To: design team
Subject: kick-off, right hand for the humanoid robot

Our humanoid works at benches and shelves built for people, with their tools and handles. It needs a right five-finger hand with a two-axis wrist and the end of the forearm, as one unit. We will build 200 a year.

**Size.** The middle fingertip may lie 265 mm from the wrist centre. The palm may be 110 mm wide without the thumb, and a finger 22 mm wide, to enter a trigger guard. The wrist centre may lie 200 mm from the arm's flange, and the forearm end must fit a 95 mm circle. Mass target: 1,040 g for everything.

**Work.**
- 30 N at each straight fingertip, in short grips, a quarter of the time at most.
- The thumb stands against two fingers, 60 N. A harder push must not break it.
- 40 kg hung from a handle over the four fingers.
- 10 kg held in the hand in any attitude, its weight 100 mm beyond the wrist centre and 35 mm in front of it. Full loads are occasional.
- Flat hand to fist in 1.2 s.
- Wrist travel of 35° each way in bending and 12° each way sideways.
- If the stop circuit cuts drive power, the hand keeps its grip and the wrist its position.
- Touch sensing on every finger segment and the palm, 900 points or more.

**Interfaces.** The arm ends in an ISO 9409-1-50-4-M6 flange. It brings 24 V for drives, a separate 24 V for logic, and a CAN bus. Use is indoors and dry.

**Service.** A hand must come off the wrist with its own covers shut.

**Making.** We have a general precision machine shop. Outside firms do casting, moulding, printing, sheet metal, gears, springs, heat treatment, coatings and electronics.

## Design

**Where the loads go**

I start with moments. A fingertip force acts on the pad, 83 mm from the knuckle if I make the segments 46 and 48 mm long, so 30 N needs 2.5 N m, and I allow 2.6 N m for return springs and friction. The hook load is 392 N, or 98 N a finger. With the knuckles bent it hangs at the end of the first segment: 98 N x 46 mm = 4.5 N m. This must be held, not lifted, and held without current. The 10 kg pull on a lever of 106 mm at the wrist, 10.4 N m, and the hand's own weight makes it about 11 N m.

**Six motors for eleven joints**

Two joints in each digit and a swing for the thumb make eleven. One 27 g gearmotor for each would weigh 297 g; one for each digit and one for the swing weigh 162 g. I take six. Motors in the forearm would lighten the hand, but their cables would cross both wrist axes and have to be unhooked whenever a hand is exchanged. So the motors lie in the palm.

The second joint must follow the first. A rigid link bar would tie the two angles together, and the finger could not wrap. A cable can. It pulls on 7 mm at the knuckle and on 2.3 mm at the straight tip joint, a ratio of 0.33. A force on the tip's pad has a ratio of 37 / 83 = 0.45, so a pinch presses the tip onto its open stop. A caged spring holds the middle, ring and little knuckles at 42° while their tips fold round a handle. The index has none and stays straight for the pinch.

Two 0.9 mm steel ropes, each breaking at 850 N, run side by side. The hook load puts 4.5 N m / 7 mm = 644 N in the pair, a safety of 2.6.

To hold without current, spur gears would need six brakes. A single-start worm of module 0.7 on an 8.4 mm pitch diameter has a lead angle of 4.8° and locks while its friction stays above 0.076. I pay for that in efficiency, about 41%. At the bridges' current limit the knuckle gets 7.2 mN m x 62 x 0.75 x 20 x 0.41 = 2.7 N m, and 1.5 N m at the rated 4 mN m. So 30 N is a grip of about a second, after which the worm holds it.

The wheel has 20 teeth of hard-drawn phosphor bronze and runs on a hardened, polished worm. Its pitch radius is also 7 mm, so the teeth see the same 644 N. I estimate 400 MPa at the root if one tooth bore it all; module 0.5 would raise that 1.4 times. The worm's thrust goes through a ball thrust bearing and a shim into the gearmotor's nose.

Wheel and drum turn freely on the knuckle pin, between the cheeks of the segment's tongue, which sits in a fork. That stack makes the finger 20 mm wide: 10.6 mm for wheel, drum and spring, and on each side a 1.8 mm cheek, 0.5 mm of room and a 2.4 mm fork cheek. Only the cable ties drum to finger, and a flat spiral spring keeps it taut. The motor takes up stretch at each homing, so there is no tensioner.

**A thumb that gives way**

The thumb stands against 60 N with 60 x 83 / 7 = 711 N in its ropes. Behind a locked worm nothing yields, and the ropes would break at 143 N on the pad. Thicker ropes would only move the break into the bronze teeth. So the thumb's bend wheel sits on a greased 1:5 cone, pressed by two nested disc springs and set to slip at 6 N m, which is 72 N on the pad.

**A wrist inside the forearm**

One actuator for each axis is the plain layout. At 45° of bend, though, the push rod's lever shrinks to 12.5 mm, and 11 N m would ask 880 N of it. Two 20 mm ball-screw actuators side by side push together for bending and against each other for yaw. Each is rated at 700 N; I estimate 643 N at the worst corner of both ranges. Spring-applied brakes hold them when drive power is cut. They stand beside a ladder-shaped post, and the wrist centre comes 180 mm from the arm's flange. The pivot is a cross on bronze bushes, since a ball bearing small enough for the eyes would not stand the 1,000 N.

**Making 200 a year**

Frames, knuckle bases, gearcase, bracket and post are milled from 7075-T6 and anodised. The wrist link is milled from quenched and tempered 42CrMo4 and blackened. Most of their inside corners have the radius that a 3, 4 or 6 mm cutter leaves. Pins, worms and bushes are turned, and the wheels hobbed. Nine covers and finger shells of differing shape would each need an injection mould for 200 to 800 shots a year; I have them sintered in PA12 and painted, which leaves bosses and hooks free of draft. Rubber pads need a mould anyway. They are pressed in small ones, and the lower notch of a first pad has 5° of draft. Gearmotors, actuators, bearings, rod ends, ropes with swaged ends and touch films are bought.

Four fingers pressing something into the palm make 120 N. There the covers are 2.8 mm thick under the pads and stand on posts over metal.

**Wires, assembly and exchange**

One board behind the palm cover carries six motor bridges, the processor and the CAN link. A flat flexible circuit for each digit passes behind the joint pins in a loop of constant length. The hand's 4 mm harness ends in a latching plug on the forearm post.

Each finger is built complete on its knuckle base, then screwed to the palm frame. The thumb root is also built complete, and goes on before the fingers. Board, wrist bracket and covers come next. To exchange a hand, the forearm shells come off, the plug is pulled, the two upper rod ends are released and the yaw pin is drawn by its thread. The hand's covers stay shut.

**Against the memo**

- Reach: met, 237 mm. Palm: met, 99 mm. Finger width: met, 20 mm.
- Wrist centre to flange: met, 180 mm. Forearm end: met, 86 mm over its rounded corners.
- Mass: missed. I estimate 1,215 g, 175 g over. The wrist actuators alone are 300 g and the hand's gearmotors 162 g, and the steel wrist link is 20 g heavier than one of aluminium. No cheap change saves that much: can the arm carry it?
- 30 N a finger: to be tested. At peak current the knuckles give 2.7 against 2.6 N m. The thumb's bend has the fingers' 62:1 gearhead and gives the same 2.7 N m. One of 50:1 would bend it at 192 instead of 155°/s, but give only 2.2 N m, about 26 N. Its ropes also turn round a pulley, whose friction could use up the 0.1 N m to spare, so its force must be measured too. Tooth pressure at peak does not suit steady running.
- Thumb, 60 N: to be tested. With 15% scatter the clutch slips between 61 and 83 N, so the lower margin is thin. A late slip briefly loads the worm's thrust bearing with 986 N, about a fifth over its static rating, and could put 610 MPa on one tooth. A stronger bearing is needed, and the tooth must be worked out before release. The swing has no clutch: 60 N sideways on the straight thumb's pad puts 60 x 113 / 7 = 969 N on its teeth and, in one direction, on its thrust bearing. So it needs the stronger bearing too, and its teeth must be shown to bear more, or it must get a clutch. The thumb must home again afterwards.
- 40 kg hook: to be tested, above all with an uneven share between fingers. Twice its share could put 800 MPa on a finger's tooth, break it and drop the load. The controller must even out the fingers by their touch films while the weight is taken up, since it can't let one out once drive power is cut. Whether the films read a handle well enough for that is part of the test; if not, the finger drives need stronger teeth and thrust bearings. The wrist must also be kept nearly straight: there the load asks 392 N x 46 mm / (2 x 19.5 mm) = 462 N of each actuator, but about 740 N at 10° towards the palm.
- 10 kg payload: to be tested. The actuators have 8% in hand. I estimate 470 MPa at one thread in the wrist link, which aluminium would bear in occasional lifts and not in a daily cycle. A crack there would drop the load, so the link is of quenched and tempered 42CrMo4.
- Fist: to be tested. The drum turns 90° + 59°, which takes 0.96 s at the motor's idle speed of 155°/s and leaves 0.24 s for starting and for the springs' load.
- Wrist travel: met, 45° towards the palm, 42° back and 16° each way sideways.
- Grip and wrist without power: the wrist has brakes, but their holding force isn't specified yet and must exceed 643 N; the worms' locking under vibration is to be tested. If they creep, all six gearmotors need power-off brakes, at a cost in mass. The thumb's two have less than 3 mm free behind them, so a brake must be found that widens the palm by no more than the 11 mm still allowed.
- Touch: met, 1,018 points in 12 areas.
- Flange, 24 V rails and CAN: met, with four M6 screws on a 50 mm circle, a 31.5 mm spigot and a 7-pole socket for both rails and the bus.
- Indoor use: met. The gears are open, so a dusty or wet place is ruled out.
- Exchange with covers shut: met.

The spiral and caged springs of the base joints have little fatigue margin, about 1.15, and go on the life test first.

The model that follows has no brakes on its gearmotors, and its thumb doesn't have the stronger thrust bearings yet. These bearings, the strength of the thumb's teeth, the sharing of the hook load and the worms' locking must be settled before its release.

design.py (build123d, millimetres) builds the pieces and their assembly, and ends with product, the parts list, where each made piece names the folder of its shop programs. Its other words: bodies: what moves as one, the first standing still; joins: how the copies of a body hold; joints: a tree, each at 0 in the pose drawn; stops: copies that meet at the end of a range; loops: pins that close a linkage; couples: gears, screws, belts and cables; springs: their two ends; cables: drawn only; order: each copy with the way it comes from, and how far; show: about six seconds of the product at work; stands: false if it is held, hung or bolted down; mounted: what a wall, door or bench holds; part_of: the larger machine; yearly: how many are made in a year; spec: the ratings, loads, sizes and flows of such a product; drives: what moves each axis; tools: tool points with their payload. Part 1 of 4:

FILE: design.py
"""Five-finger cable-driven robot hand (right) on its two-axis wrist and the end of the forearm."""

import functools
import math
from bisect import bisect
from itertools import accumulate

from build123d import *


# Hand sizes count from the underside of the wrist bracket: x to the thumb, y to the back of the hand, z to the fingers.
# A digit's pieces count from their own joint: x along the pin, z along the segment, the pad towards -y.

# ---- Digits
FIRST_L, TIP_L = 46, 48
KNUCKLE_Y = -0.5
DWELL = 42  # a free knuckle waits at this angle while its tip folds; the thumb's base waits at THUMB_BASE
FINGERS = {
    "index": (31.2, 123, 2, 18, 0),
    "middle": (7.4, 128, 2, DWELL, 100),
    "ring": (-14.9, 120.5, -2, DWELL, 100),
    "little": (-36, 115.5, -5, DWELL, 0),
}
KNUCKLE_RANGE, MIDDLE_RANGE, BASE_RANGE, SWING_RANGE = 90, 100, 74, 90
THUMB_SWING, THUMB_BASE, THUMB_TIP = 12, 56, 70  # the base's bend counts from the carrier's line

# ---- The joint that all digits share: a fork outside, a tongue inside, a wheel or pulley between the tongue's cheeks
FORK_IN, FORK_OUT, FORK_R, FORK_FLOOR, FORK_ROOT_R, FORK_BEVEL = 7.6, 10, 7.5, 7.7, 10.3, 0.5
TONGUE_IN, TONGUE_OUT, TONGUE_R = 5.3, 7.1, 7
HUB_HALF = 5.2
PIN_D, PIN_PLAY, PIN_HEAD_D, PIN_END_D, PIN_KEY, PIN_KEY_DEPTH = 3, 0.04, 5, 2.3, 1.5, 1.4
BUSH_D, BUSH_FLANGE_D, BUSH_FLANGE, PRESS = 4.5, 5.6, 0.4, 0.03
STOP_X, STOP_Y, STOP_Z, NOTCH_R = -5.4, 1.5, -4.5, 1.05  # side, front and top of the stop, a shoulder in each fork's left corner; relief in the tongue's notch
TIGHT = 0.02  # seats of dowels are reamed so much under size, those of bearings half of it
CORNER, SMALL_R, WIDE_R = 1.6, 2.1, 3.1  # inside corners that cutters of 3, 4 and 6 mm leave
LEAD = 0.3  # lead-in of bores

# ---- Segment frames
FACE, PLATE_BACK, BLOCK_BACK = 6.6, 3.6, 5.8
THUMB_PLATE = 2  # the thumb stands against two fingers, and the plate of its first frame is so much thicker
FIRST_FLOOR, FIRST_BLOCK = 8.2, 10.7
TIP_FLOOR, TIP_BLOCK, TIP_WINDOW, TIP_TAPER, TIP_END, TIP_END_HALF = 9.6, 12, (-3.5, 16, 3.5, 24), 25, 39, 5
FIX_X, FIRST_SCREW, FIRST_PEG, TIP_SCREW, TIP_PEG = -1, 28, 16, 28, 34
PEG_D, BOSS_D, SCREW_SINK_D, SCREW_SINK = 2, 4.6, 4.5, 2
ARRAY_T, ARRAY_INSET, FIRST_PAD_START = 0.3, 0.6, 19
CHIP_HALF, CHIP_T, FIRST_CHIP, TIP_CHIP = 1.4, 0.6, 22, 20  # the readout chip on the back of each array

# ---- Digit skins: rows of z, half width, pad side, back
SEAM, SHELL_WALL, SKIN_R, SHELL_END, SKIN_N = 1.5, 1.2, 10.5, 7.5, 3.2
FIRST_CHAMFER, TIP_CHAMFER = 42, 34  # the pads' ends slope so that they pass each other and the flexible circuit at full bend
CUFF, CUFF_NOTCH = [(6.1, 4.2), (7.3, 4.2), (9, 7.5), (9, 9.4), (6.1, 9.4)], 2.3  # the sloping root of a fingertip's shell, from the side
LINE_W, LINE_DEPTH, PAD_RIM = 0.5, 0.3, 1.3  # seams; one sets off a rim at the pads' ends
PAD_DRAFT = 5  # of the ropes' notch in a pad, and where its mould's halves shut
FIRST_PAD_ROOT = [(-3.5, 0), (-3.5, SKIN_R), (-6, FIRST_PAD_START - 1, 2), (-20, FIRST_PAD_START + 6)]  # the lower end of a finger's first pad, from the side
THUMB_CHEEK, THUMB_COLLAR = 2, 12.2  # the thumb's cheeks reach so much further than a finger's; radius of the seams round its joints
FINGER_FIRST = [(5, 9.8, 9, 8.9), (22, 10, 9.2, 9.2), (42, 9.9, 9, 9)]
FINGER_TIP = [(4, 10, 9, 9), (12, 10, 9, 9), (21, 9.8, 9, 8.6), (28, 9.5, 9, 8), (35, 9, 8.8, 7.1), (39, 8.6, 8.3, 6.4), (43, 7.9, 6.4, 5.4), (46, 6.7, 3.2, 4.3), (47.5, 5.2, 0.9, 3.2), (TIP_L, 3.5, -0.4, 2.4)]
THUMB_FIRST = [(4, 9.9, 10.8, 10), (22, 10.2, 11.8, 10.6), (FIRST_L, 10, 10.8, 10.2)]
THUMB_END = [(0, 10, 9.8, 10.8), (12, 10, 9.8, 10.2), (21, 9.9, 9.7, 9.1), (29, 9.6, 9.4, 7.9), (37, 9, 8.6, 6.5), (42, 8.2, 6.9, 5.4), (46, 6.9, 3.8, 4.3), (48, 5.2, 0.9, 3.2), (48.6, 3.5, -0.4, 2.4)]

# ---- Cable and springs
CABLE_D, DRUM_R, RIM_R, ROLLER_R = 0.9, 7, 7.5, 3  # galvanised high-tensile rope 8x19+7x7, wires of 0.05 mm, breaks at 850 N; all drums and the thumb's pulley share pitch radius and rim
GROOVE, FALLS = (2.8, 4.7), (3.3, 4.2)  # along the pin; each digit has two ropes side by side
PULLEY_STEP = 2 * CABLE_D  # the thumb's ropes move over by this in their turn round the pulley
CHANNEL, CHANNEL_FLOOR = (2.7, TONGUE_IN), -2.4  # through the first frame
NIPPLE_D, NIPPLE_L, NIPPLE_SLOT = 2.4, 2.8, 1
ANCHOR_R, ANCHOR_SWEEP, ANCHOR_MOUTH, DEAD_WRAP = 3.5, 94, 3.2, 30  # the curved slot that leads a rope from its nipple into the drum's groove
CRANK_R, CRANK_ANGLE, BARREL_D, BARREL_L = 4.8, 23, 3, 5  # the rope ends on a barrel that swivels in the tip, as in a brake lever; angles count from the segment's line towards the pad
MID_CHEEK, CRANK_FLOOR, CRANK_END, SLIT_ANGLE = (2, 3.2), 2.8, 8.8, 55
DRIVE_PIN_D, DRIVE_PIN_R, DRIVE_PINS, WHEEL_HUB_D = 1.5, 3.45, (100, 220, 340), 4.2
WIRE_D, COIL_R, COIL_TURNS, COIL_X, PRELOAD = 0.7, 6, 6, (-3.2, 1.5), 110
LEGS, LEG_Y, KNEE_R, LEG_HOLE = (10, 11.8), 4.4, 1.4, 0.8
SLEEVE_D, LANE_D, LANE_END = 10.4, 5, -3.8  # the flexible circuit runs in a lane beside the spring
FLEX_T, FLEX_LOOP, FLEX_BENDS = 0.12, 29, (3, 2)
STRIP_T, STRIP_W, SPIRAL_X, SPIRAL_R, SPIRAL_INNER_R, SPIRAL_HALVES, SPIRAL_PRELOAD = 0.4, 1.2, -4.6, 6.6, 4.2, 10, 175  # the flat spiral that opens a base joint; its half turns get smaller in even steps
SPIRAL_LEG, SPIRAL_HOLE, HOOK_R, HOOK_L, ARBOR_D, ARBOR_SLOT = 11, 1.3, 1, 1.3, 6, 0.5
DWELL_WIRE, DWELL_R, DWELL_TURNS, DWELL_X, DWELL_AT, DWELL_PRELOAD = 0.8, 2.35, 13.5, (-4.9, 6.4), (1.25, -12.2), 125  # the caged spring under a base joint
DWELL_LEGS, DWELL_LEAN, DWELL_REST, PICKUP = (3.8, 6.8), 12, 3.6, 38  # the long leg leans on a pin that far along it; the end of the tongue's notch meets it PICKUP degrees before it stands upright
DWELL_PINS, THUMB_DWELL_PINS = [(3, 16, 8.5), (1, 5, FORK_OUT)], [(3, 20, FORK_OUT), (2, 20, FORK_OUT)]  # in the coil and at the leg: diameter, length, right end

# ---- Worm drive, six alike; sizes along the worm count from the wheel's axis
MODULE, TEETH, WORM_PITCH_D, BACKLASH, PRESSURE_ANGLE = 0.7, 20, 8.4, 0.03, 25
WORM_R, WHEEL_R = 4.8, 8
WORM_LEAD = math.pi * MODULE
HELIX = math.degrees(math.atan(MODULE / WORM_PITCH_D))
CENTRES = (MODULE * TEETH + WORM_PITCH_D) / 2
WORM_START, WORM_NECK_D, WORM_TOP, WORM_HOLLOW = -4, 6.6, 6.2, 16
WHEEL_FACE = 4.8  # the width of the throat
WORM_BEARING, THRUST_BEARING = (6, 10, 2.5, 7), (5, 10, 4, 1.2)  # MR106 and F5-10M: bore, outside, width, and inner ring or washer
SHIM, WORM_FLOAT = 0.2, 0.03  # the shim under the thrust bearing is chosen in steps of 0.02 to leave no more end play than this
WORM_FLOOR, WORM_SEAT, MOTOR_FACE = -8.2, -7.8, -18
BRIDGE, BRIDGE_FRONT, BRIDGE_TIP, TOWER_IN, HOUSING_R = (4.2, 6.2), 8, 3.1, 12.5, 6.5
MOTOR_D, MOTOR_L, GEARHEAD_L, ENCODER_L = 13, 50, 17, 2  # the motor between them is of size 1331
NOSE_D, NOSE_PITCH, NOSE_THREAD, NOSE_L, FLATS, FLATS_L = 11, 0.5, 2.7, 3.3, 12, 4  # a 12 mm spanner fits the gearhead's flange
GEARHEAD = 62
HEX, HEX_L, HEX_PLAY, HEX_POINT = 3, 4.5, 0.04, 0.5  # the gearmotor's pointed hexagon is 1.6 mm into the worm's socket before the nose's thread starts

# ---- Knuckle base
BASE_HALF, BASE_R, BASE_FRONT, BASE_BACK, BASE_SHOULDER = 8.5, 7, -4, 5.5, -10.5
BASE_POCKET = (7, 4, -15.2)  # right side, back and floor of the dwell spring's pocket
TAB_HALF, TAB_T, TAB_END, TAB_SCREWS = 7.3, 3, -28.6, [(-4.5, -25.8), (4.5, -25.8)]

# ---- Thumb root; x and y count from the swing axis
SWING_X, SWING_Y = 28.7, -18.2
SWING_WORM_Z, BEND_WORM_Z, SWING_FACE = 56.7, 70.3, 6
LOW_LUG, TOP_LUG, LOW_LUG_R, TOP_LUG_R = (61.2, 64.4), (84.3, 87.8), 6.5, 5.7
THUMB_PIN, ROLLER_PIN, CARRIER_END_R, CARRIER_SLOT, CARRIER_ROUND = (29.6, 70.1), (15.1, 79.3), 8.9, 13, 3
CARRIER_HALF, NEAR_CHEEK, FAR_CHEEK, CARRIER_BEVEL, CARRIER_BLOCK, CARRIER_FLOOR = 11.5, 6.5, 11.8, 13.3, (21.9, 66.1), (33.5, 62.4)
CARRIER_PADS = 71.6  # the top of the pads that the dwell spring lies between
DISC_R, DISC, COLLAR_D, COLLAR_TOP = 11, (76.5, 77.9), 14.5, 81.4
DRUM_Z, DRUM_GROOVE, BEND_HEX, THUMB_LEAVES = 74.1, (0.5, 2.4), 6, 275  # the ropes leave the drum at that angle on the carrier
BEND_HEX_PLAY = 0.12  # of the milled hexagon in the broached drum; the ropes' pull takes it up
CONE_D, CONE_TAPER, CONE_GRIP, CONE_SHORT = 7, 1 / 5, 0.02, 0.5  # the slip clutch in the bend wheel: small end, taper to DIN 254, what the springs widen it by, and the hub's room under the drum
CLUTCH_SPRING, CLUTCH_SPRINGS, CLUTCH_SQUEEZE = (6.2, 12.5, 0.7, 1), 2, 0.2  # nested disc springs DIN 2093 A 12.5: bore, outside, thickness and free height
CLUTCH_POCKET_D, CLUTCH_FLOOR, NIPPLE_ROOM = 12.8, 77.7, 0.2  # springs and nut lie inside the drum's collar; the nipple stays clear of their thrust
NUT_THREAD, NUT_D, NUT_T, NUT_HOLES, NUT_HOLE_D, NUT_HOLE_R = 6, 12.4, 2, 4, 1.5, 4.6  # M6 x 0.5, with holes for a flat pin spanner
KEEPER, KEEPER_FIN = (74.7, 76.3), (-11.2, -1)  # a ledge and a fin of the gearcase, nearer to the rim than the rope is thick
SWING_STOP = (2, 3.7)  # the corner of the gearcase's nose, which the top lug meets at both ends of the swing
SHAFT_D, SHAFT_L, DOWEL_D, DOWEL_L = 4, 45, 2, 6
LEDGE, LEDGE_R, LEDGE_NOSE, SHELF, CASE_RIGHT, CASE_IN, BRIDGE_TOP, DISC_ROOM, DISC_POCKET, DISC_WALL = (47.6, 51.6), 6.3, 5.5, (85.5, 90.8), 7, 16.3, 3.6, 8.2, 10, 2.1
CASE_NECK = 12.5  # the front of the neck that carries the shelf, behind the drum's disc
SUPPORT_T, SUPPORT_WING, SUPPORT_BACK, SUPPORT_BEVEL = 4, 13.8, 14.1, 0.6
SUPPORT_SCREWS, CASE_SCREWS = [(-0.3, 11), (4.5, 11)], [(0.4, 88), (-3.8, 49.6), (3.8, 49.6)]
SUPPORT_PINS = [(-4, 11.5), (4.5, 6.2)]  # tight in shelf and support, they take the upper bush's side load
SWING_BUSH_D, SWING_BUSH_L, SWING_FLANGE_D, SWING_FLANGE, SHAFT_FOOT = 6, 3, 8, 1, 49.2

# ---- Palm frame, heel plate and board
FRAME_T, RAIL_FRONT, RAIL_BACK, FOOT_DEEP = 3, -3, 6.5, 10.5
HEEL, HEEL_HALF, HEEL_DEEP, HEEL_CORNER, HEEL_FLOOR = (22, 26.5), 28.7, 12, 6, 1.2
FOOT_X, FOOT_HALF, FOOT_TOP, FOOT_ROWS, CROSSBAR = 10.3, 3.3, 32.5, (-7, 7), (33.5, 38)
HEEL_SCREWS = [(side * FOOT_X, y) for side in (1, -1) for y in FOOT_ROWS]
PIN_IN, PIN_SLIP = 3.2, 0.05  # a locating pin is driven so far into one piece, and has that play in the other
LOW_FIX, TOP_FIX, FIX_Y, FRONT_FIX_Y, FIX_TAB, FIX_HEAD, FIX_LUG = (36, 37), (45.2, 94), -1.1, -8.1, 1.3, 2.9, 4.5  # x and z of the frame's faces for the cover screws
COVER_SCREWS = [(LOW_FIX, FIX_Y), (TOP_FIX, FIX_Y), (LOW_FIX, FRONT_FIX_Y)]
FRAME_SIDE = [(FOOT_X - FOOT_HALF, CROSSBAR[0], WIDE_R), (FOOT_X - FOOT_HALF, HEEL[1]), (FOOT_X + FOOT_HALF, HEEL[1]), (FOOT_X + FOOT_HALF, CROSSBAR[0], 5), (LOW_FIX[0], CROSSBAR[0]), (LOW_FIX[0], 41.5, WIDE_R),
              (42.3, 50, 6), (TOP_FIX[0], 74, 10), (TOP_FIX[0], 96.4)]
RAIL = [(LOW_FIX[0] - FIX_LUG, CROSSBAR[1], WIDE_R), (LOW_FIX[0] - FIX_LUG, 42), (39.7, 50, WIDE_R), (42.5, 76, 10), (42.5, 120)]  # the rails' inner edge
FRAME_WINDOWS = [(-26, CROSSBAR[1], -8.5, 51), (-1, CROSSBAR[1], 21, 51), (-39, 55, -13, 77), (-8.5, 55, 12, 77), (16.5, 55, 39, 83), (-23, 81, -1.5, 90), (5.5, 81, 13, 96)]
BOARD_Y, BOARD_T, BOARD_HEAD = -14, 1.2, 1.6
BOARD = [(-24, 30, 1), (6, 30, 1), (6, 91.5, 1), (15.5, 91.5, 1), (15.5, 99, 1), (-33, 99, 1), (-33, 44, 1)]
BOARD_SCREWS = [(-29.3, 47.3), (-5.3, 47.3), (-29.3, 80), (2, 80)]
POWER_SOCKET, THUMB_SOCKET, SOCKET_ROOM = (2, 39.5), (1.2, 87.3), ((-4, 4), (-4.7, 0), (-8, 8))
MOTOR_SOCKETS = [(-5.5 - 5.5 * k, 38.5) for k in range(4)] + [(-9.5, 83), (-20, 83)]
TOP_SOCKETS = [(10.5 - 9.5 * k, 95.2) for k in range(5)]
FINGER_SOCKETS, FLEX_ROOM = TOP_SOCKETS[:2] + TOP_SOCKETS[3:], ((-4.5, 4.5), (-2.6, 0), (-1.2, 5.5))  # a socket is 2 mm high; the band leaves room for its open slider
TAIL_SLOTS, TAIL_SOCKETS = [(-10, 76), (TOP_SOCKETS[2][0], 102)], [(-10, 86.5), TOP_SOCKETS[2]]  # for the main and the upper palm array

# ---- Palm skin: rows of z, half width, palm side, back, fullness of both
PALM = [
    (22.2, 32.3, 16, 16, 4, 4, 0), (24, 34.5, 18.2, 18, 3.8, 4, 0.6), (28, 37.2, 20, 19.5, 3.6, 4, 2), (38, 41.4, 21.5, 21, 3.5, 4, 5),
    (46, 43.7, 22, 21.6, 3.5, 4, 6), (53, 45.2, 22, 21.9, 3.5, 4, 6), (66, 47.6, 22, 22, 3.5, 4, 3.5), (80, 49.2, 22, 22, 3.5, 4, 1),
    (88, 49.6, 22, 22, 3.5, 4.2, 0.2), (95, 49.4, 21.6, 22, 3.5, 4.4, 0), (102, 48.2, 20.6, 21.9, 3.5, 4.7, 0), (109, 46.5, 18.6, 21.6, 3.5, 5, 0),
    (116, 44.8, 15.6, 21.2, 3.5, 5.2, 0), (124, 44.4, 13, 20.6, 3.5, 5.2, 0), (136, 44.2, 12, 19.2, 3.5, 5.2, 0),
]
COVER_WALL, BACK_WALL, COVER_SEAM_Y, GAP, SEAM_STEP = 1.5, 1.1, -4.5, 0.3, (1.7, 0.35)
PAD_PROUD, PAD_BACK, PAD_FLOOR = 0.7, 0.3, 0.5
BAND_SEAM = [(-52, 89.8), (-39.6, 92.4), (-18.4, 93.8), (10, 95.2), (38, 95.7), (52, 95.2)]
BAND_TOP = [(-52, 101.3), (-39.6, 104), (-32.6, 106.4), (-18.4, 110.6), (-4.2, 113.6), (10, 115), (24, 115.6), (38, 115.3), (52, 113)]
BACK_TOP = [(-52, 99), (-47, 105), (-43, 114.5), (-36, 120), (-15, 125), (7, 131.5), (19, 129.5), (32, 127), (39, 121), (43, 115.5), (52, 112)]
WINDOW_LAND = 56.2  # the cover's side ends in a flat under the thumb instead of a feather edge
WINDOW = [(7.8, 52.4, 14), (42, 52.2, 6), (44.6, WINDOW_LAND), (55, WINDOW_LAND), (55, 85.6), (48.2, 85.8, 2), (46, 91.3, 4), (7.8, 91.3, 14)]
MAIN_PAD = [(-45, 80.7), (-41.4, 87), (-32.6, 89.8), (-18.4, 90.6), (-8.5, 89.6), (-3.5, 84.3), (-2.1, 70), (0, 57.7), (5.7, 51.3), (15.2, 48.5), (23.5, 47), (26.5, 41.8),
            (24.8, 33), (18.8, 28.5), (-0.7, 27.2), (-22, 27.8), (-31.5, 30.4), (-37.5, 38.5), (-42.3, 54), (-44.6, 70)]
UPPER_PAD = [(-41.5, 95, 1.2), (-5, 97, 200), (31.8, 98.2, 3), (32.5, 111.2, 4), (8, 111.4, 120), (-20, 107.2, 100), (-39, 100.5, 5)]
HOOKS, HOOK_W = (-14, 4), 6
LINED_WALL, POST_D = 3.3, 4.4  # the covers are thicker under the pads, and stand on posts
LINERS = [[(-22, 39, 3), (22, 39, 3), (22, 50.5, 2), (6, 53, 3), (6, 90, 2), (-38, 88, 3), (-35, 58, 3), (-29, 45, 3)], [(-40, 96, 1), (-20, 98), (36, 98, 2), (36, 113.5, 2), (8, 113.2), (-18, 109), (-40, 102.3, 1)]]
CASE_POST, BAND_POST, BASE_POST = (14.5, 50), (19, 98.6), (-2, 2)  # on gearcase, frame and each knuckle base
BAND_RIB = ((-17, 8), (-35, -13), (104.5, 107.5))  # bridges the slot of the array's tail
BACK_LINES = [[(3, 90), (25, 90)], [(15, 30), (7, 59), (3, 90)]]  # the seams of the back, from the side

# ---- Wrist
BRACKET_HALF, BRACKET_DEEP, BRACKET_R, BRACKET_IN, BRACKET_WALL, BRACKET_BACK, BRACKET_FLANGE, BRACKET_BAR = 32, 13, 10, 17.5, 1.5, 2.6, 3, 16.3
TONGUE_W, TONGUE_H, LEDGE_Y, BAR_Y, BRACKET_STEP, STEP_R, BRACKET_BEVEL = 8, 5.7, 6, 10, (13.5, 12), 3.5, 0.5
LINK_SCREWS, LINK_PINS, LINK_THREAD = (-6, 1, 6.7), (-2.5, 10.5), 5.2  # all but the first screw
BRACKET_X = 21
BRACKET_SCREWS = [(x, y) for x in (-BRACKET_X, BRACKET_X) for y in (-7.5, 7.5)]
HARNESS, HARNESS_D, HARNESS_HOLE, GROMMET_L, PLUG_SLOT = (25.6, -3), 4, 5.5, 9, (4.5, 15)  # the harness lies in a notch of the heel plate, and its plug passes the bracket's slot
WRIST_Z, CROSS_HALF, EYE_R, EYE_T, NECK_W, NECK_FOOT = -15, 7, 7.5, 5, 7, (6, 3.5)  # the link's neck flares to that point of the eye
NECK_FLARE = math.atan2(NECK_FOOT[0] - NECK_W / 2, EYE_R - NECK_FOOT[1])
ARCH, ARCH_HALF = EYE_R, NECK_W / 2 + WIDE_R * (1 - math.sqrt(1 - math.tan(NECK_FLARE / 2) ** 2))  # the underside of the link's arch, level with the eyes' tops, where the neck begins to flare
YAW_PIN_D, YAW_PIN_L, PITCH_PIN_D, WRIST_PLAY, PITCH_STOP_D, PITCH_STOP_L = 5, 26, 7, 0.05, 5, 24
WRIST_BUSH_D, WRIST_BUSH_L, WRIST_FLANGE_D, WRIST_FLANGE = 9, 4.8, 11, 1.3
EYE_IN = CROSS_HALF + 0.1 + WRIST_FLANGE
EYE_OUT = EYE_IN + EYE_T
TIE_Y, TIE_Z, TIE_D, TIE_BOSS_HALF, ROD_X = 19.5, -13, 7, 6.5, 21.5
BALL_BORE, BALL_W, BALL_D, BALL_LEAD = 5, 8, 11.1, 0.4  # the ball of a 5 mm rod end to ISO 12240-4, series K
PITCH_RANGE, YAW_RANGE = (-42, 45), (-16, 16)
CROSS_TOP = ARCH * math.cos(math.radians(YAW_RANGE[1])) - ARCH_HALF * math.sin(math.radians(YAW_RANGE[1]))  # the link's arch meets it at both ends of the yaw
PITCH_STOP_R = (EYE_R + PITCH_STOP_D / 2) / math.cos(math.radians(PITCH_RANGE[1] - PITCH_RANGE[0]) / 2)  # the link's eyes meet a pin across the fork at both ends of the pitch
ROD_END_R, ROD_END_W, ROD_END_NECK, ROD_END_L, ROD_THREAD, ROD_PITCH = 8, 5, 13, 21, 5, 0.8
ACTUATOR_D, ACTUATOR_L, ROD_D, ROD_OUT, STROKE = 20, 120, 8, 20, (-19.5, 19.5)
ACTUATOR_PLUG, LOW_TIE_Y = 42, 14
ACTUATOR_SPAN = 2 * ROD_END_NECK + ROD_OUT + ACTUATOR_L
ACTUATOR_LEAN = math.asin((LOW_TIE_Y - TIE_Y) / ACTUATOR_SPAN)
LOW_TIE_Z = TIE_Z - ACTUATOR_SPAN * math.cos(ACTUATOR_LEAN)

# ---- Forearm end
FLOOR_Z, FLANGE_T = -195, 5
FLANGE_TOP = FLOOR_Z + FLANGE_T
POST_HALF, POST_WALL, POST_FLOOR, POST_NECK, POST_CORNER, POST_HOLLOW = 10.5, 1.8, -32, -37, 4.1, 10
POST_WINDOWS, SHELL_SCREWS = [(-67, -36), (-108, -73), (-146, -112), (-179, -152)], [(-4.5, -70), (-4.5, -149)]
RUNG_BACK, BACK_WINDOWS, SIDE_SLOT, LUG_IN = -1, [(-69, -36), (-109, -71), (-150, -111)], (20, 7), 5.5  # behind their screws the rungs are thinner; the tie bar sits in two lugs
POST_SCREWS, POST_PINS, POST_GRIP = [(x, y) for x in (-7, 7) for y in (-7, 7)], [(-7, 0), (7, 0)], 3.7
FLANGE_D, PCD, BOLT_HOLE, INDEX_D, INDEX_ANGLE, PILOT_D, PILOT_DEPTH = 63, 50, 6.6, 6, -45, 31.5, 3  # the tool's side of ISO 9409-1-50-4-M6
PILOT_PLAY, PILOT_WALL, SCALLOP, SCALLOP_R, FLANGE_NOTCH = 0.02, 1.7, 36, 20, (24, 9)
SOCKET_D, SOCKET_WEB, SOCKET_L, SOCKET_Z = 12, 4, 20, -162  # push-pull socket of size 1B, M12x1
PLUG_Z, PLUG_HALF, PLUG_T, PLUG_L, PLUG_IN, PLUG_OUT, PLUG_WALL, EAR_X, EAR_T, BARB = -110, 5.6, 7.5, 8, 6, 8, 0.7, 7.8, 2, 0.6  # the hand's latching connector on the post's middle rung
FOREARM = [(FLOOR_Z - 1, 38.5, 38.5, 38.5, 2, 2), (-180, 38.5, 38, 38.5, 2.05, 2.1), (-150, 38.5, 33, 35.5, 2.6, 3), (-90, 38.2, 30, 34, 3.7, 3.9), (-45, 37.3, 29, 33.7, 4, 4.2), (-20, 35.7, 27.5, 33, 4, 4.4),
           (-10, 34.6, 26.5, 32.3, 4, 4.2), (0, 32, 25, 31, 4, 3.8)]  # rows as for the palm
MOUTH = [(45, 0.2), (27, -4.8, 6), (21.5, -11), (15.5, -19.5, 5), (-13, -19.5, 8), (-20, -16, 8), (-45, -22.2)]  # from the side; its dip, which clears the bracket with both axes on their stops
FOREARM_WALLS = (1.2, 1.1, 1.1, 1.1, 1.5, 2.4, 2.3, 2)  # at each row, thickest at the open mouth
FOREARM_RING = -185
SHELL_BOSSES = [[(4.4, POST_HALF), (4.4, 25), (5.5, 33.5), (21, 39)], [(4.3, POST_HALF), (4.3, 45)]]  # the upper one takes knocks on the mouth and flares into the wall
FOREARM_WINDOW = (-21, -174, 21, -34, 18)  # on the palm side and the back

FINE = {PIN_HEAD_D: 0.5, NUT_THREAD: 0.5, SOCKET_D: 1, NOSE_D: NOSE_PITCH}
PITCHES = {2: 0.4, 3: 0.5, 4: 0.7, **FINE}
X, Y, Z = Vector(1, 0, 0), Vector(0, 1, 0), Vector(0, 0, 1)
CUT, KEEP = Mode.SUBTRACT, Mode.INTERSECT
HOLES = []  # the hole table of the pieces built so far


# ---------------------------------------------------------------- features
def outline(corners, mode=Mode.ADD):
    """Adds a polygon to the open sketch; a third number rounds that corner."""
    points, runs = [Vector(*c[:2]) for c in corners], []
    for k, c in enumerate(corners):
        p = points[k]
        a, b = (points[k - 1] - p).normalized(), (points[(k + 1) % len(points)] - p).normalized()
        if len(c) > 2:
            half = math.radians(a.get_angle(b)) / 2
            reach = c[2] / math.tan(half)
            runs.append((p + a * reach, p + (a + b).normalized() * (c[2] / math.sin(half) - c[2]), p + b * reach))
        else:
            runs.append((p,))
    edges = []
    for run, after in zip(runs, runs[1:] + runs[:1]):
        edges += [Edge.make_three_point_arc(*run)] if len(run) > 1 else []
        edges.append(Edge.make_line(run[-1], after[0]))
    add(Face(Wire(edges)), mode=mode)


def panel(u0, v0, u1, v1, r=0, mode=Mode.ADD):
    """Adds a rectangle between two corners to the open sketch."""
    outline([(u, v, r) if r else (u, v) for u, v in ((u0, v0), (u1, v0), (u1, v1), (u0, v1))], mode)


def under(curve, shift=0.0, mode=Mode.ADD):
    """Adds all that lies below a smooth curve to the open sketch."""
    top = [Vector(u, v + shift) for u, v in curve]
    foot = [top[-1], Vector(top[-1].X, 0), Vector(top[0].X, 0), top[0]]
    add(Face(Wire([Edge.make_spline(top), *(Edge.make_line(a, b) for a, b in zip(foot, foot[1:]))])), mode=mode)


def block(xs, ys, zs, mode=Mode.ADD):
    """Adds a box between two values on each axis to the open part."""
    add(Solid.make_box(*(abs(b - a) for a, b in (xs, ys, zs)), Plane((min(xs), min(ys), min(zs)))), mode=mode)


def turn(profile, at=(0, 0, 0), along=Z, mode=Mode.ADD):
    """Revolves a profile of (radius, length) points into the open part."""
    solid = Solid.revolve(Face(Wire.make_polygon([(r, 0, z) for r, z in profile])), 360, Axis.Z)
    add(solid.moved(Location(Plane(at, z_dir=along))), mode=mode)


def rod(d, start, end, at=(0, 0, 0), along=Z, mode=Mode.ADD):
    turn([(0, start), (d / 2, start), (d / 2, end), (0, end)], at, along, mode)


def bore(how, at, along, d, depth, mouth=0.0, far=0.0, blind=False):
    """Cuts a hole from the face at `at`. how: drill, ream, tap, bore or sink (flat floor); mouth, far: diameters of the 90 degree lead-ins."""
    HOLES.append((how, tuple(at), tuple(Vector(along).normalized()), d, depth, mouth, far, blind))
    r = d / 2
    profile = [(0, 0), (mouth / 2, 0), (r, mouth / 2 - r)] if mouth else [(0, 0), (r, 0)]
    profile += [(r, depth - far / 2 + r), (far / 2, depth)] if far else [(r, depth)]
    if blind and how == "tap":
        r, end = (d - PITCHES[d]) / 2, depth + 2 * PITCHES[d]
        profile += [(r, depth), (r, end)]
    profile.append((0, profile[-1][1] + (0.36 * r if blind else 0)))
    turn(profile, at, along, CUT)


def pin_seat(at, along, slip=False):
    """The blind hole of a locating pin: tight, or with play in the piece that comes off."""
    bore("drill", at, along, DOWEL_D + PIN_SLIP * slip, PIN_IN, DOWEL_D + 2 * LEAD, blind=True)


def polar(r, angle):
    return r * math.cos(math.radians(angle)), r * math.sin(math.radians(angle))


def hexagon(flats, start, end, mode=Mode.ADD):
    """Adds a hexagon bar along z, with two of its flats square to y."""
    corners = [(*polar(flats / math.sqrt(3), angle), start) for angle in range(0, 360, 60)]
    add(Solid.extrude(Face(Wire.make_polygon(corners)), (0, 0, end - start)), mode=mode)


def six_flats(flats, start, end):
    """Cuts them on what lies round the z axis."""
    with BuildSketch(Plane.XY.offset(start)) as waste:
        Circle(flats)
        RegularPolygon(flats / 2, 6, major_radius=False, mode=CUT)
    extrude(waste.sketch, end - start, mode=CUT)


def tube(profile, d, lead=0.2):
    """Closes an outer profile round a bore with a lead-in at both ends."""
    z0, z1, r = profile[0][1], profile[-1][1], d / 2
    return [(r, z0 + lead), (r + lead, z0), *profile, (r + lead, z1), (r, z1 - lead)]


def solid_bar(profile):
    return [(0, profile[0][1]), *profile, (0, profile[-1][1])]


# ---------------------------------------------------------------- lofted skins
def section(z, half, front, back, n_front, n_back, swell, mid, count):
    """The outline at height z: two superellipse halves that meet at y = mid."""
    edges = []
    for way, high, power in ((1, -front - mid, n_front), (-1, back - mid, n_back)):
        fine = []
        for k in range(401):
            t = k * math.pi / 400
            u, rise = way * math.copysign(abs(math.cos(t)) ** (2 / power), math.cos(t)), abs(math.sin(t)) ** (2 / power) * (0 < k < 400)
            s = min(max((u + 0.2) / 0.75, 0), 1)
            fine.append(Vector(half * u, mid + (high - swell * s * s * (3 - 2 * s) * (way > 0)) * rise, z))
        run = [0, *accumulate((b - a).length for a, b in zip(fine, fine[1:]))]
        spots = [(bisect(run, s := run[-1] * k / count) - 1, s) for k in range(1, count)]
        points = [fine[0], *(fine[i] + (fine[i + 1] - fine[i]) * ((s - run[i]) / (run[i + 1] - run[i])) for i, s in spots), fine[-1]]
        ways = [Vector(0, -w * way, 0) * (run[-1] / count) for w in (1, -1)]
        edges.append(Edge.make_spline(points, ways, parameters=list(range(count + 1)), scale=False))
    return Wire(edges)


def even(rows, count):
    """Rows at even steps, on curves that pass through the given ones without overshoot."""
    steps = [math.hypot(b[0] - a[0], max(abs(v - u) for u, v in zip(a[1:4], b[1:4]))) for a, b in zip(rows, rows[1:])]
    rates = [[(v - u) / h for u, v in zip(a, b)] for a, b, h in zip(rows, rows[1:], steps)]
    slopes = [rates[0], *([2 * p * q / (p + q) if p * q > 0 else 0 for p, q in zip(a, b)] for a, b in zip(rates, rates[1:])), rates[-1]]
    out = []
    for i in range(count):
        s, k = i * sum(steps) / (count - 1), 0
        while k < len(steps) - 1 and s > steps[k]:
            s, k = s - steps[k], k + 1
        t, h = s / steps[k], steps[k]
        out.append([(1 + 2 * t) * (1 - t) ** 2 * a + t * (1 - t) ** 2 * h * p + t * t * (3 - 2 * t) * b + t * t * (t - 1) * h * q for a, b, p, q in zip(rows[k], rows[k + 1], slopes[k], slopes[k + 1])])
    return out


@functools.cache
def lofted(rows, wall, mid, count, points):
    rows = even([(*r, *(SKIN_N, SKIN_N, 0)[len(r) - 4:]) for r in rows], count)
    near = [(rows[max(k - 1, 0)], rows[min(k + 1, count - 1)]) for k in range(count)]
    rows = [(r[0], *(r[i] - wall * math.hypot(1, (b[i] - a[i]) / (b[0] - a[0])) for i in (1, 2, 3)), *r[4:]) for r, (a, b) in zip(rows, near)]
    return Solid.make_loft([section(*r, mid, points) for r in rows])


def digit_skin(rows, wall=0.0):
    return lofted(tuple(r for r in rows if not wall or r[0] <= TIP_L - 2), wall, SEAM - 0.2, 2 * len(rows), 12)


def palm_skin(wall=0.0):
    return lofted(tuple(PALM), wall, 0, 30, 18)


def forearm_skin(wall=0.0):
    return lofted(tuple(FOREARM), wall, 0, 12, 14)


def forearm_room():
    rows = ((z, half - wall, front - wall, back - wall, *fullness) for (z, half, front, back, *fullness), wall in zip(FOREARM, FOREARM_WALLS))
    return lofted(tuple(rows), 0, 0, 12, 14)


# ---------------------------------------------------------------- digit frames
def padward(r, angle):
    """y and z of a point at that angle from the segment's line towards the pad."""
    return polar(r, 90 + angle)


def tendon_line(bend):
    """With the second joint closed by `bend`: the angle at which the rope leaves the drum or pulley of the base joint, and its straight length to the barrel."""
    y, z = padward(CRANK_R, CRANK_ANGLE + bend)
    span = math.hypot(y, FIRST_L + z)
    return math.degrees(math.atan2(-y, FIRST_L + z) + math.acos(DRUM_R / span)), math.sqrt(span ** 2 - DRUM_R ** 2)


def wound(bend):
    """How far the drum turns against the first segment to close the second joint by `bend`."""
    (leaves0, length0), (leaves, length) = tendon_line(0), tendon_line(bend)
    return leaves - leaves0 + math.degrees((length0 - length) / DRUM_R)


def shape_tongue(floor, right, *notches):
    """Slot for wheel or spring, bush seats, and notches as (cheek, bend). A notch's heel lies flat on the stop in the open joint; at that bend its other end stands flat at the stop's front."""
    with BuildSketch(Plane.XZ) as slot:
        panel(-TONGUE_IN, -20, right, floor, CORNER)
    extrude(slot.sketch, 20, both=True, mode=CUT)
    for side, bend in notches:
        closed = lambda y, z: tuple(Vector(y, z).rotate(Axis.Z, -bend))[:2]
        with BuildSketch(Plane.YZ.offset(side * (TONGUE_IN - CORNER / 2))) as notch:
            outline([(0, 0), (0, STOP_Z), (9, STOP_Z), polar(15, -90 - bend / 3), closed(STOP_Y, -9), closed(STOP_Y, STOP_Z), closed(STOP_Y + NOTCH_R, STOP_Z)])
            Circle(-STOP_Z, mode=CUT)
            with Locations(closed(STOP_Y + NOTCH_R, STOP_Z)):
                Circle(NOTCH_R)
        extrude(notch.sketch, 5, dir=side * X, mode=CUT)
    bore("ream", (TONGUE_OUT, 0, 0), -X, BUSH_D, 2 * TONGUE_OUT, BUSH_D + 2 * LEAD, BUSH_D + 2 * LEAD)


def pin_holes(place, half, head=1):
    """Thread for a joint pin's head and reamed seat for its end, across a fork whose faces lie at +-half. head: the side of the pin's head."""
    at = lambda *p: (place * Pos(*p)).position
    way = at(-1, 0, 0) - at(0, 0, 0)
    bore("tap", at(head * half, 0, 0), way * head, PIN_HEAD_D, half - FORK_IN)
    bore("ream", at(-head * FORK_IN, 0, 0), way * head, PIN_END_D, half - FORK_IN)


def dwell_pin_places(pins):
    """The right ends of the two pins that cage a dwell spring."""
    (*_, end), (d, _, rest_end) = pins
    rest = Vector(DWELL_AT) + Vector(-DWELL_R - (DWELL_WIRE + d) / 2, DWELL_REST).rotate(Axis.Z, DWELL_LEAN)
    return [(end, *DWELL_AT), (rest_end, rest.X, rest.Y)]


def spiral_hole(place, floor):
    """For the outer leg of a base joint's spiral, in the fork's floor."""
    mouth, end = ((place * Pos(SPIRAL_X, SPIRAL_R, z)).position for z in (floor, -SPIRAL_LEG - 0.5))
    bore("drill", mouth, end - mouth, SPIRAL_HOLE, (end - mouth).length, blind=True)


def shell_holes(screw, peg, thicker=0.0):
    bore("sink", (FIX_X, -FACE, screw), Y, SCREW_SINK_D, SCREW_SINK + thicker)
    bore("drill", (FIX_X, SCREW_SINK + thicker - FACE, screw), Y, 2.4, FACE - PLATE_BACK - SCREW_SINK)
    bore("drill", (FIX_X, -FACE, peg), Y, PEG_D + 0.2, FACE - PLATE_BACK + thicker)


def first_frame(closed, dwell, cheek=0.0, step=0.0, thicker=0.0):
    """closed, dwell: the base joint's bends on its stop and on its dwell spring. cheek: the fork's added length; step: how far to the left the ropes come in; thicker: what the plate has more at its back."""
    root, floor, stop, back = FIRST_L - FORK_ROOT_R, FIRST_L - FORK_FLOOR, FIRST_L + STOP_Z, thicker - PLATE_BACK
    with BuildPart() as frame:
        with BuildSketch(Plane.YZ):
            Circle(TONGUE_R)
            outline([(-FACE, 0), (BLOCK_BACK, 0), (BLOCK_BACK, FIRST_BLOCK, 0.5), (back, FIRST_BLOCK, WIDE_R), (back, root - 0.2, WIDE_R), (BLOCK_BACK, root - 0.2, 0.5), (BLOCK_BACK, FIRST_L), (-FACE, FIRST_L)])
        extrude(amount=TONGUE_OUT, both=True)
        with BuildSketch(Plane.YZ):
            panel(-FACE, root - 1, BLOCK_BACK, FIRST_L)
            with Locations((0, FIRST_L)):
                Circle(FORK_ROOT_R, mode=KEEP)
                Circle(FORK_R)
            if cheek:
                with Locations((0, FIRST_L + cheek / 2)):
                    SlotCenterToCenter(cheek, 2 * FORK_R, rotation=90)
        extrude(amount=FORK_OUT, both=True)
        sides = frame.edges().group_by(Axis.X)
        chamfer(sides[0] + sides[-1], FORK_BEVEL)
        with BuildSketch(Plane.XZ):  # leaves the second joint's stop
            outline([(FORK_IN, floor, CORNER), (FORK_IN, 2 * FIRST_L), (-FORK_IN, 2 * FIRST_L), (-FORK_IN, stop), (STOP_X, stop), (STOP_X, floor, CORNER)])
        extrude(amount=20, both=True, mode=CUT)
        with BuildSketch(Plane.XZ.offset(-STOP_Y)):
            panel(-FORK_IN, floor, FORK_IN, 2 * FIRST_L, CORNER)
        extrude(amount=20, mode=CUT)
        shape_tongue(FIRST_FLOOR, TONGUE_IN, (-1, closed), (1, dwell + PICKUP))
        with BuildSketch(Plane.XZ.offset(-CHANNEL_FLOOR)):
            outline([(CHANNEL[0] - step, 0), (CHANNEL[1], 0), (CHANNEL[1], FIRST_L), (CHANNEL[0], FIRST_L)])
        extrude(amount=10, dir=-Y, mode=CUT)
        bore("sink", (FIX_X, -FACE, FIRST_CHIP), Y, SCREW_SINK_D, CHIP_T + 0.2)
        pin_holes(Pos(0, 0, FIRST_L), FORK_OUT)
        bore("drill", (COIL_X[0], LEG_Y, FIRST_L - FORK_FLOOR), -Z, LEG_HOLE, 2.9)
        shell_holes(FIRST_SCREW, FIRST_PEG, thicker)
    return frame.part


def make_first_frame():
    return first_frame(KNUCKLE_RANGE, DWELL)


def make_thumb_first_frame():
    return first_frame(BASE_RANGE, THUMB_BASE, THUMB_CHEEK, PULLEY_STEP, THUMB_PLATE)

def tip_plan(inset=0.0, start=-10):
    side = [(TONGUE_OUT - inset, start), (TONGUE_OUT - inset, TIP_TAPER), (TIP_END_HALF - inset, TIP_END - inset, 2)]
    return mirrored(side)


CRANK = padward(CRANK_R, CRANK_ANGLE)
SLIT_END = tuple(a + b for a, b in zip(CRANK, padward(7, SLIT_ANGLE)))


def make_tip_frame():
    relief = FACE - 1  # passes the first frame's edge at full bend
    with BuildPart() as frame:
        with BuildSketch(Plane.YZ):
            Circle(TONGUE_R)
            outline([(-relief, 0), (BLOCK_BACK, 0), (BLOCK_BACK, TIP_BLOCK, 0.5), (-PLATE_BACK, TIP_BLOCK, SMALL_R), (-PLATE_BACK, TIP_END), (-FACE, TIP_END), (-FACE, TIP_FLOOR), (-relief, TIP_FLOOR - 1.6, SMALL_R)])
        extrude(amount=TONGUE_OUT, both=True)
        with BuildSketch(Plane.XZ):
            outline(tip_plan())
            panel(*TIP_WINDOW, CORNER, CUT)  # takes the array's chip
        extrude(amount=20, both=True, mode=KEEP)
        shape_tongue(TIP_FLOOR, MID_CHEEK[0], (-1, MIDDLE_RANGE))
        bore("drill", (COIL_X[1], LEG_Y, TIP_BLOCK), -Z, LEG_HOLE, TIP_BLOCK - TIP_FLOOR + CORNER)
        with BuildSketch(Plane.XZ.offset(-CRANK_FLOOR)):  # the rope swings in this slot
            panel(MID_CHEEK[1], -10, TONGUE_IN, CRANK_END, 1.02)
        extrude(amount=10, mode=CUT)
        with BuildSketch(Plane.YZ.offset(TONGUE_IN - 0.5)):  # and goes in sideways through this slit
            with BuildLine():
                path = Line(CRANK, SLIT_END)
            SlotArc(path, NIPPLE_SLOT)
        extrude(amount=5, mode=CUT)
        bore("ream", (TONGUE_OUT, *CRANK), -X, BARREL_D + 0.05, TONGUE_OUT - MID_CHEEK[0])
        shell_holes(TIP_SCREW, TIP_PEG)
    return frame.part


# ---------------------------------------------------------------- digit skins
def back_shell(rows, start, end, screw, peg, hood=SKIN_R, thicker=0.0):
    """hood: the radius round the second joint that the shell leaves free; thicker: what the frame's plate has more under the bosses."""
    first, seat = end < TIP_L, thicker - PLATE_BACK
    with BuildPart() as rib:  # ties a tip's boss to the wall, and bears on the frame's block
        with BuildSketch(Plane.YZ.offset(FIX_X)):
            outline([(BLOCK_BACK, TIP_BLOCK - 2), (BLOCK_BACK, TIP_BLOCK + 1), (-1, screw - 6), (-1, screw), (15, screw), (15, TIP_BLOCK - 2)])
        extrude(amount=0.6, both=True)
        add(digit_skin(rows, SHELL_WALL / 2), mode=KEEP)
    with BuildPart() as shell:
        add(digit_skin(rows))
        add(digit_skin(rows, SHELL_WALL), mode=CUT)
        with BuildSketch(Plane.YZ):
            panel(SEAM, start, 20, end)
            Circle(SKIN_R if first else hood, mode=CUT)
            if first:
                with Locations((0, FIRST_L)):
                    Circle(hood, mode=CUT)
        extrude(amount=20, both=True, mode=KEEP)
        if first and hood < SKIN_R:  # room for the root of the fork
            with BuildSketch(Plane.YZ):
                with Locations((0, FIRST_L)):
                    Circle(SKIN_R)
                panel(0, 0, BLOCK_BACK + 0.3, 60, mode=KEEP)
            extrude(amount=20, both=True, mode=CUT)
        for z, d in ((screw, BOSS_D), (peg, PEG_D + 1.6)):
            depth = min(even(rows, 40), key=lambda r: abs(r[0] - z))[3]
            rod(d, seat, depth - 0.7, (FIX_X, 0, z), Y)
        if not first:
            add(rib.part)
        turn(solid_bar([(PEG_D / 2 - LEAD, seat - 2), (PEG_D / 2, seat - 2 + LEAD), (PEG_D / 2, seat)]), (FIX_X, 0, peg), Y)
        bore("drill", (FIX_X, seat, screw), Y, 1.7, 6.5)  # pilot of a 2.2 mm thread-forming screw
    return shell.part


def make_first_shell():
    return back_shell(FINGER_FIRST, SHELL_END + 1.5, FIRST_L - SHELL_END, FIRST_SCREW, FIRST_PEG)


def make_tip_shell():
    plain = back_shell(FINGER_TIP, SHELL_END, TIP_L + 5, TIP_SCREW, TIP_PEG)
    with BuildPart() as shell:
        with BuildSketch(Plane.YZ):
            outline(CUFF)
        extrude(amount=TONGUE_OUT, both=True)
        add(digit_skin(FINGER_TIP, LINE_DEPTH), mode=KEEP)
        block((-CUFF_NOTCH, CUFF_NOTCH), (0, 20), (0, 20), CUT)
        add(plain)
    return shell.part


def seam_lines(curves, under_skin):
    """What fine grooves take out of a skin, along lines and arcs seen from the side."""
    with BuildPart() as lines:
        with BuildSketch(Plane.YZ):
            for points in curves:
                with BuildLine():
                    path = ThreePointArc(*points) if len(points) > 2 else Line(*points)
                SlotArc(path, LINE_W)
        extrude(amount=60, both=True)
        add(under_skin, mode=CUT)
    return lines.part


def seamed(plain, rows, *curves):
    """A digit's shell or pad with its seams."""
    lines = seam_lines(curves, digit_skin(rows, LINE_DEPTH))
    with BuildPart() as piece:
        add(plain)
        add(lines, mode=CUT)
    return piece.part


def collar(*angles):
    return [padward(THUMB_COLLAR, angle) for angle in angles]


def make_thumb_first_shell():
    return seamed(back_shell(THUMB_FIRST, SHELL_END - 2, FIRST_L - GAP, FIRST_SCREW, FIRST_PEG, FORK_R + 0.4, THUMB_PLATE), THUMB_FIRST, collar(0, -30, -64))


def make_thumb_tip_shell():
    return seamed(back_shell(THUMB_END, GAP, TIP_L + 5, TIP_SCREW, TIP_PEG, FORK_R + THUMB_CHEEK + GAP), THUMB_END, collar(0, -35, -70))


def drafted(left, right, front):
    """Corners of a section that widens by the pads' draft from its front to the seam."""
    flare = (SEAM - front) * math.tan(math.radians(PAD_DRAFT))
    return [(left, front), (right, front), (right + flare, SEAM), (left - flare, SEAM)]


def rope_room():
    """Where the ropes pass under the lower end of a first segment's pad."""
    with BuildPart() as room:
        with BuildSketch():
            outline(drafted(CHANNEL[0] - PULLEY_STEP, CHANNEL[1], -RIM_R - GAP))
        extrude(amount=FIRST_PAD_START)
    return room.part


def pad_room(tip):
    """What a pad leaves free: frame, array and ropes, and the joints at its ends."""
    with BuildPart() as room:
        with BuildSketch(Plane.XZ.offset(-SEAM - 1)):
            outline(tip_plan()) if tip else panel(-TONGUE_OUT, -10, TONGUE_OUT, FIRST_L + 10)
        extrude(amount=SEAM + 1 + FACE + ARRAY_T)
        if not tip:
            add(rope_room())
        for z in (0,) if tip else (0, FIRST_L):
            rod(2 * SKIN_R, -13, 13, (0, 0, z), X)
    return room.part


def digit_pad(rows, tip, start):
    """start: the corners of its lower end, seen from the side."""
    room = pad_room(tip)
    end = [(-20, 60), (SEAM, 60)] if tip else [(-20, FIRST_L - 20 / math.tan(math.radians(FIRST_CHAMFER))), (0, FIRST_L), (SEAM, FIRST_L)]
    with BuildPart() as pad:
        with BuildSketch(Plane.YZ):
            outline([(SEAM, 0), *start, *end])
        extrude(amount=20, both=True)
        add(digit_skin(rows), mode=KEEP)
        add(room, mode=CUT)
    return pad.part


TIP_PAD_START = [(0, 0), (-20, 20 / math.tan(math.radians(TIP_CHAMFER)))]


def pad_rim(z, slope):
    """The seam beside a pad's sloping end at the joint that lies at z."""
    aside = Vector(padward(PAD_RIM, slope + (90 if z else -90)))
    return [Vector(0, z) + aside + Vector(padward(r, slope)) for r in (SKIN_R - 1, 20)]


def make_first_pad():
    plain = digit_pad(FINGER_FIRST, False, FIRST_PAD_ROOT)
    return seamed(plain, FINGER_FIRST, pad_rim(FIRST_L, 180 - FIRST_CHAMFER))


def make_tip_pad():
    return seamed(digit_pad(FINGER_TIP, True, TIP_PAD_START), FINGER_TIP, pad_rim(0, TIP_CHAMFER))


def make_thumb_first_pad():
    return seamed(digit_pad(THUMB_FIRST, False, [(0, 3), (-20, 19)]), THUMB_FIRST, [padward(THUMB_COLLAR, -12), padward(THUMB_COLLAR + 1, 25), (-13, 15)])


def make_thumb_tip_pad():
    return seamed(digit_pad(THUMB_END, True, TIP_PAD_START), THUMB_END, [padward(THUMB_COLLAR, -12), padward(THUMB_COLLAR + 1, 20), (-11.5, 19)])


def chip(x, y, z, height=CHIP_T):
    block((x - CHIP_HALF, x + CHIP_HALF), (y, y + height), (z - CHIP_HALF, z + CHIP_HALF))


def make_first_array():
    with BuildPart() as array:
        with BuildSketch(Plane.XZ.offset(FACE)):
            panel(ARRAY_INSET - TONGUE_OUT, FIRST_PAD_START, TONGUE_OUT - ARRAY_INSET, FIRST_L - FORK_FLOOR - ARRAY_INSET, 1)
            panel(CHANNEL[0] - 1, 0, TONGUE_OUT, FIRST_SCREW - 3, 1, CUT)  # clears the ropes
            with Locations((FIX_X, FIRST_SCREW)):  # lets the shell's screw out
                Circle(SCREW_SINK_D / 2, mode=CUT)
        extrude(amount=ARRAY_T)
        chip(FIX_X, -FACE, FIRST_CHIP)
    return array.part


def make_tip_array():
    with BuildPart() as array:
        with BuildSketch(Plane.XZ.offset(FACE)):
            outline(tip_plan(ARRAY_INSET, TIP_BLOCK))
            with Locations((FIX_X, TIP_SCREW)):
                Circle(SCREW_SINK_D / 2, mode=CUT)
        extrude(amount=ARRAY_T)
        chip(FIX_X, -FACE, TIP_CHIP)
    return array.part


# ---------------------------------------------------------------- joint pieces, turned about z
SHANK_R, BUSH_R, BUSH_L = (PIN_D - PIN_PLAY) / 2, (BUSH_D + PRESS) / 2, TONGUE_OUT - TONGUE_IN
PIN_END_R, PIN_NECK = (PIN_END_D - PIN_PLAY / 2) / 2, FORK_IN + 0.1  # the pin's end lies in one cheek; its head, which takes no pull, screws through the other until the shoulder seats
PIN_PROFILE = [(PIN_END_R - 0.2, -FORK_OUT), (PIN_END_R, LEAD - FORK_OUT), (PIN_END_R, -FORK_IN), (SHANK_R, -FORK_IN), (SHANK_R, PIN_NECK),
               (PIN_HEAD_D / 2 - LEAD, PIN_NECK), (PIN_HEAD_D / 2, PIN_NECK + LEAD), (PIN_HEAD_D / 2, FORK_OUT)]
BUSH_PROFILE = [(BUSH_R - 0.15, -BUSH_L), (BUSH_R, LEAD - BUSH_L), (BUSH_R, 0), (BUSH_FLANGE_D / 2, 0), (BUSH_FLANGE_D / 2, BUSH_FLANGE)]
PULLEY_BORE, TREAD_R = PIN_D + 0.05, DRUM_R - CABLE_D / 2
ARBOR_END = SPIRAL_X + STRIP_W / 2
HUB_END = ARBOR_END + 0.1  # of wheel and pulley; a base joint's flexible circuit runs between it and the wheel
SPRING_BUSH_PROFILE = [(BUSH_R - 0.15, -BUSH_L - BUSH_FLANGE), (BUSH_R, LEAD - BUSH_L - BUSH_FLANGE), (BUSH_R, 0), (ARBOR_D / 2, 0), (ARBOR_D / 2, ARBOR_END + TONGUE_IN)]
LANE_PROFILE = [(LANE_D / 2 - LEAD, HUB_END), (LANE_D / 2, HUB_END + LEAD)]
GROOVE_PROFILE = [(TREAD_R, GROOVE[0]), (TREAD_R, GROOVE[1]), (RIM_R, GROOVE[1]), (RIM_R, HUB_HALF - 0.25), (RIM_R - 0.25, HUB_HALF)]
SLEEVE_PROFILE = [(LANE_D / 2 - LEAD, -HUB_HALF), (LANE_D / 2, LEAD - HUB_HALF), (LANE_D / 2, LANE_END), (SLEEVE_D / 2, LANE_END), (SLEEVE_D / 2, MID_CHEEK[0] - 0.1)]
PULLEY_FLANGE = (GROOVE[0] - PULLEY_STEP - 0.6, GROOVE[0] - PULLEY_STEP)
PULLEY_PROFILE = [*LANE_PROFILE, (LANE_D / 2, PULLEY_FLANGE[0]), (RIM_R, PULLEY_FLANGE[0]), (RIM_R, PULLEY_FLANGE[1]), (TREAD_R, PULLEY_FLANGE[1]), *GROOVE_PROFILE[1:]]
ROLLER_HALF, ROLLER_GROOVE, ROLLER_HUB_R, ROLLER_RIM = FORK_IN - 0.1, (4.4, 6.4), 2.5, ROLLER_R + 0.6
ROLLER_PROFILE = [(ROLLER_HUB_R - LEAD, -ROLLER_HALF), (ROLLER_HUB_R, LEAD - ROLLER_HALF), (ROLLER_HUB_R, ROLLER_GROOVE[0] - 1), (ROLLER_RIM, ROLLER_GROOVE[0] - 1), (ROLLER_RIM, ROLLER_GROOVE[0]),
                  (ROLLER_R - CABLE_D / 2, ROLLER_GROOVE[0]), (ROLLER_R - CABLE_D / 2, ROLLER_GROOVE[1]), (ROLLER_RIM, ROLLER_GROOVE[1]), (ROLLER_RIM, ROLLER_HALF)]
KNEE = math.degrees(math.acos(1 - (COIL_R - LEG_Y) / (COIL_R + KNEE_R)))  # the bend that sets a spring's leg in from its coil
KNEE_Z = (COIL_R + KNEE_R) * math.sin(math.radians(KNEE))
DWELL_SWEEP = 360 * DWELL_TURNS - DWELL_LEAN
DWELL_PITCH = (DWELL_X[1] - DWELL_X[0]) * 360 / DWELL_SWEEP


def make_joint_pin():
    with BuildPart() as pin:
        turn(solid_bar(PIN_PROFILE))
        with BuildSketch(Plane.XY.offset(FORK_OUT)):
            RegularPolygon(PIN_KEY / 2, 6, major_radius=False)
        extrude(amount=-PIN_KEY_DEPTH, mode=CUT)
        bore("drill", (0, 0, FORK_OUT), -Z, PIN_KEY - 0.05, PIN_KEY_DEPTH + 0.5, blind=True)
    return pin.part


def make_bush():
    with BuildPart() as bush:
        turn(tube(BUSH_PROFILE, PIN_D))
    return bush.part


def make_spring_bush():
    """A first frame's left bush goes in from inside; its flange is the spiral's arbor, and the slot for the hook stands square to the segment."""
    with BuildPart() as bush:
        turn(tube(SPRING_BUSH_PROFILE, PIN_D))
        block((-ARBOR_SLOT / 2, ARBOR_SLOT / 2), (-5, 5), (0, 5), CUT)
    return bush.part


def make_pulley():
    with BuildPart() as pulley:
        turn(tube(PULLEY_PROFILE, PULLEY_BORE))
    return pulley.part


def make_guide_roller():
    with BuildPart() as roller:
        turn(tube(ROLLER_PROFILE, PULLEY_BORE))
    return roller.part


def make_spring_sleeve():
    with BuildPart() as sleeve:
        turn(tube(SLEEVE_PROFILE, PULLEY_BORE))
    return sleeve.part


def make_return_spring(bend):
    """The second joints' torsion spring. Its legs sit in holes of fork and tongue; closing the joint by `bend` winds it beyond its PRELOAD.
    At 0.177 N mm a degree it gives 19.5 N mm in the open joint, where a tip's weight asks 3, and reaches 1160 MPa at full bend, half of the wire's strength."""
    sweep_angle = 360 * COIL_TURNS + bend + 2 * KNEE
    width = COIL_X[1] - COIL_X[0]
    coil = Edge.make_helix(width * 360 / sweep_angle, width, COIL_R).moved(Location(Plane((COIL_X[0], 0, 0), x_dir=(0, *polar(1, -KNEE)), z_dir=X)))
    with BuildPart() as spring:
        with BuildSketch(Plane(coil.position_at(0), z_dir=coil.tangent_at(0))):
            Circle(WIRE_D / 2)
        sweep(path=coil, is_frenet=True)
        for x, side, angle, length in zip(COIL_X, (-1, 1), (0, bend), LEGS):
            knee = [(x, LEG_Y + KNEE_R - u, side * (KNEE_Z - v)) for u, v in (polar(KNEE_R, a) for a in (KNEE + 4, KNEE / 2, 0))]
            leg = Wire([Edge.make_three_point_arc(*knee), Edge.make_line(knee[-1], (x, LEG_Y, side * length))]).rotate(Axis.X, angle)
            with BuildSketch(Plane(leg.position_at(0), z_dir=leg.tangent_at(0))):
                Circle(WIRE_D / 2 - 0.015)
            sweep(path=leg)
    return spring.part


def spiral_bends(bend):
    """Radius and angle of each bend from the outer leg to the hook, with the base joint closed by `bend`."""
    *radii, last = (SPIRAL_R - k * (SPIRAL_R - SPIRAL_INNER_R) / SPIRAL_HALVES for k in range(SPIRAL_HALVES + 1))
    early = math.degrees(math.asin(HOOK_R / (last - HOOK_R)))
    return [*((r, 180) for r in radii), (last, 180 - early + bend), (HOOK_R, 90 + early)]
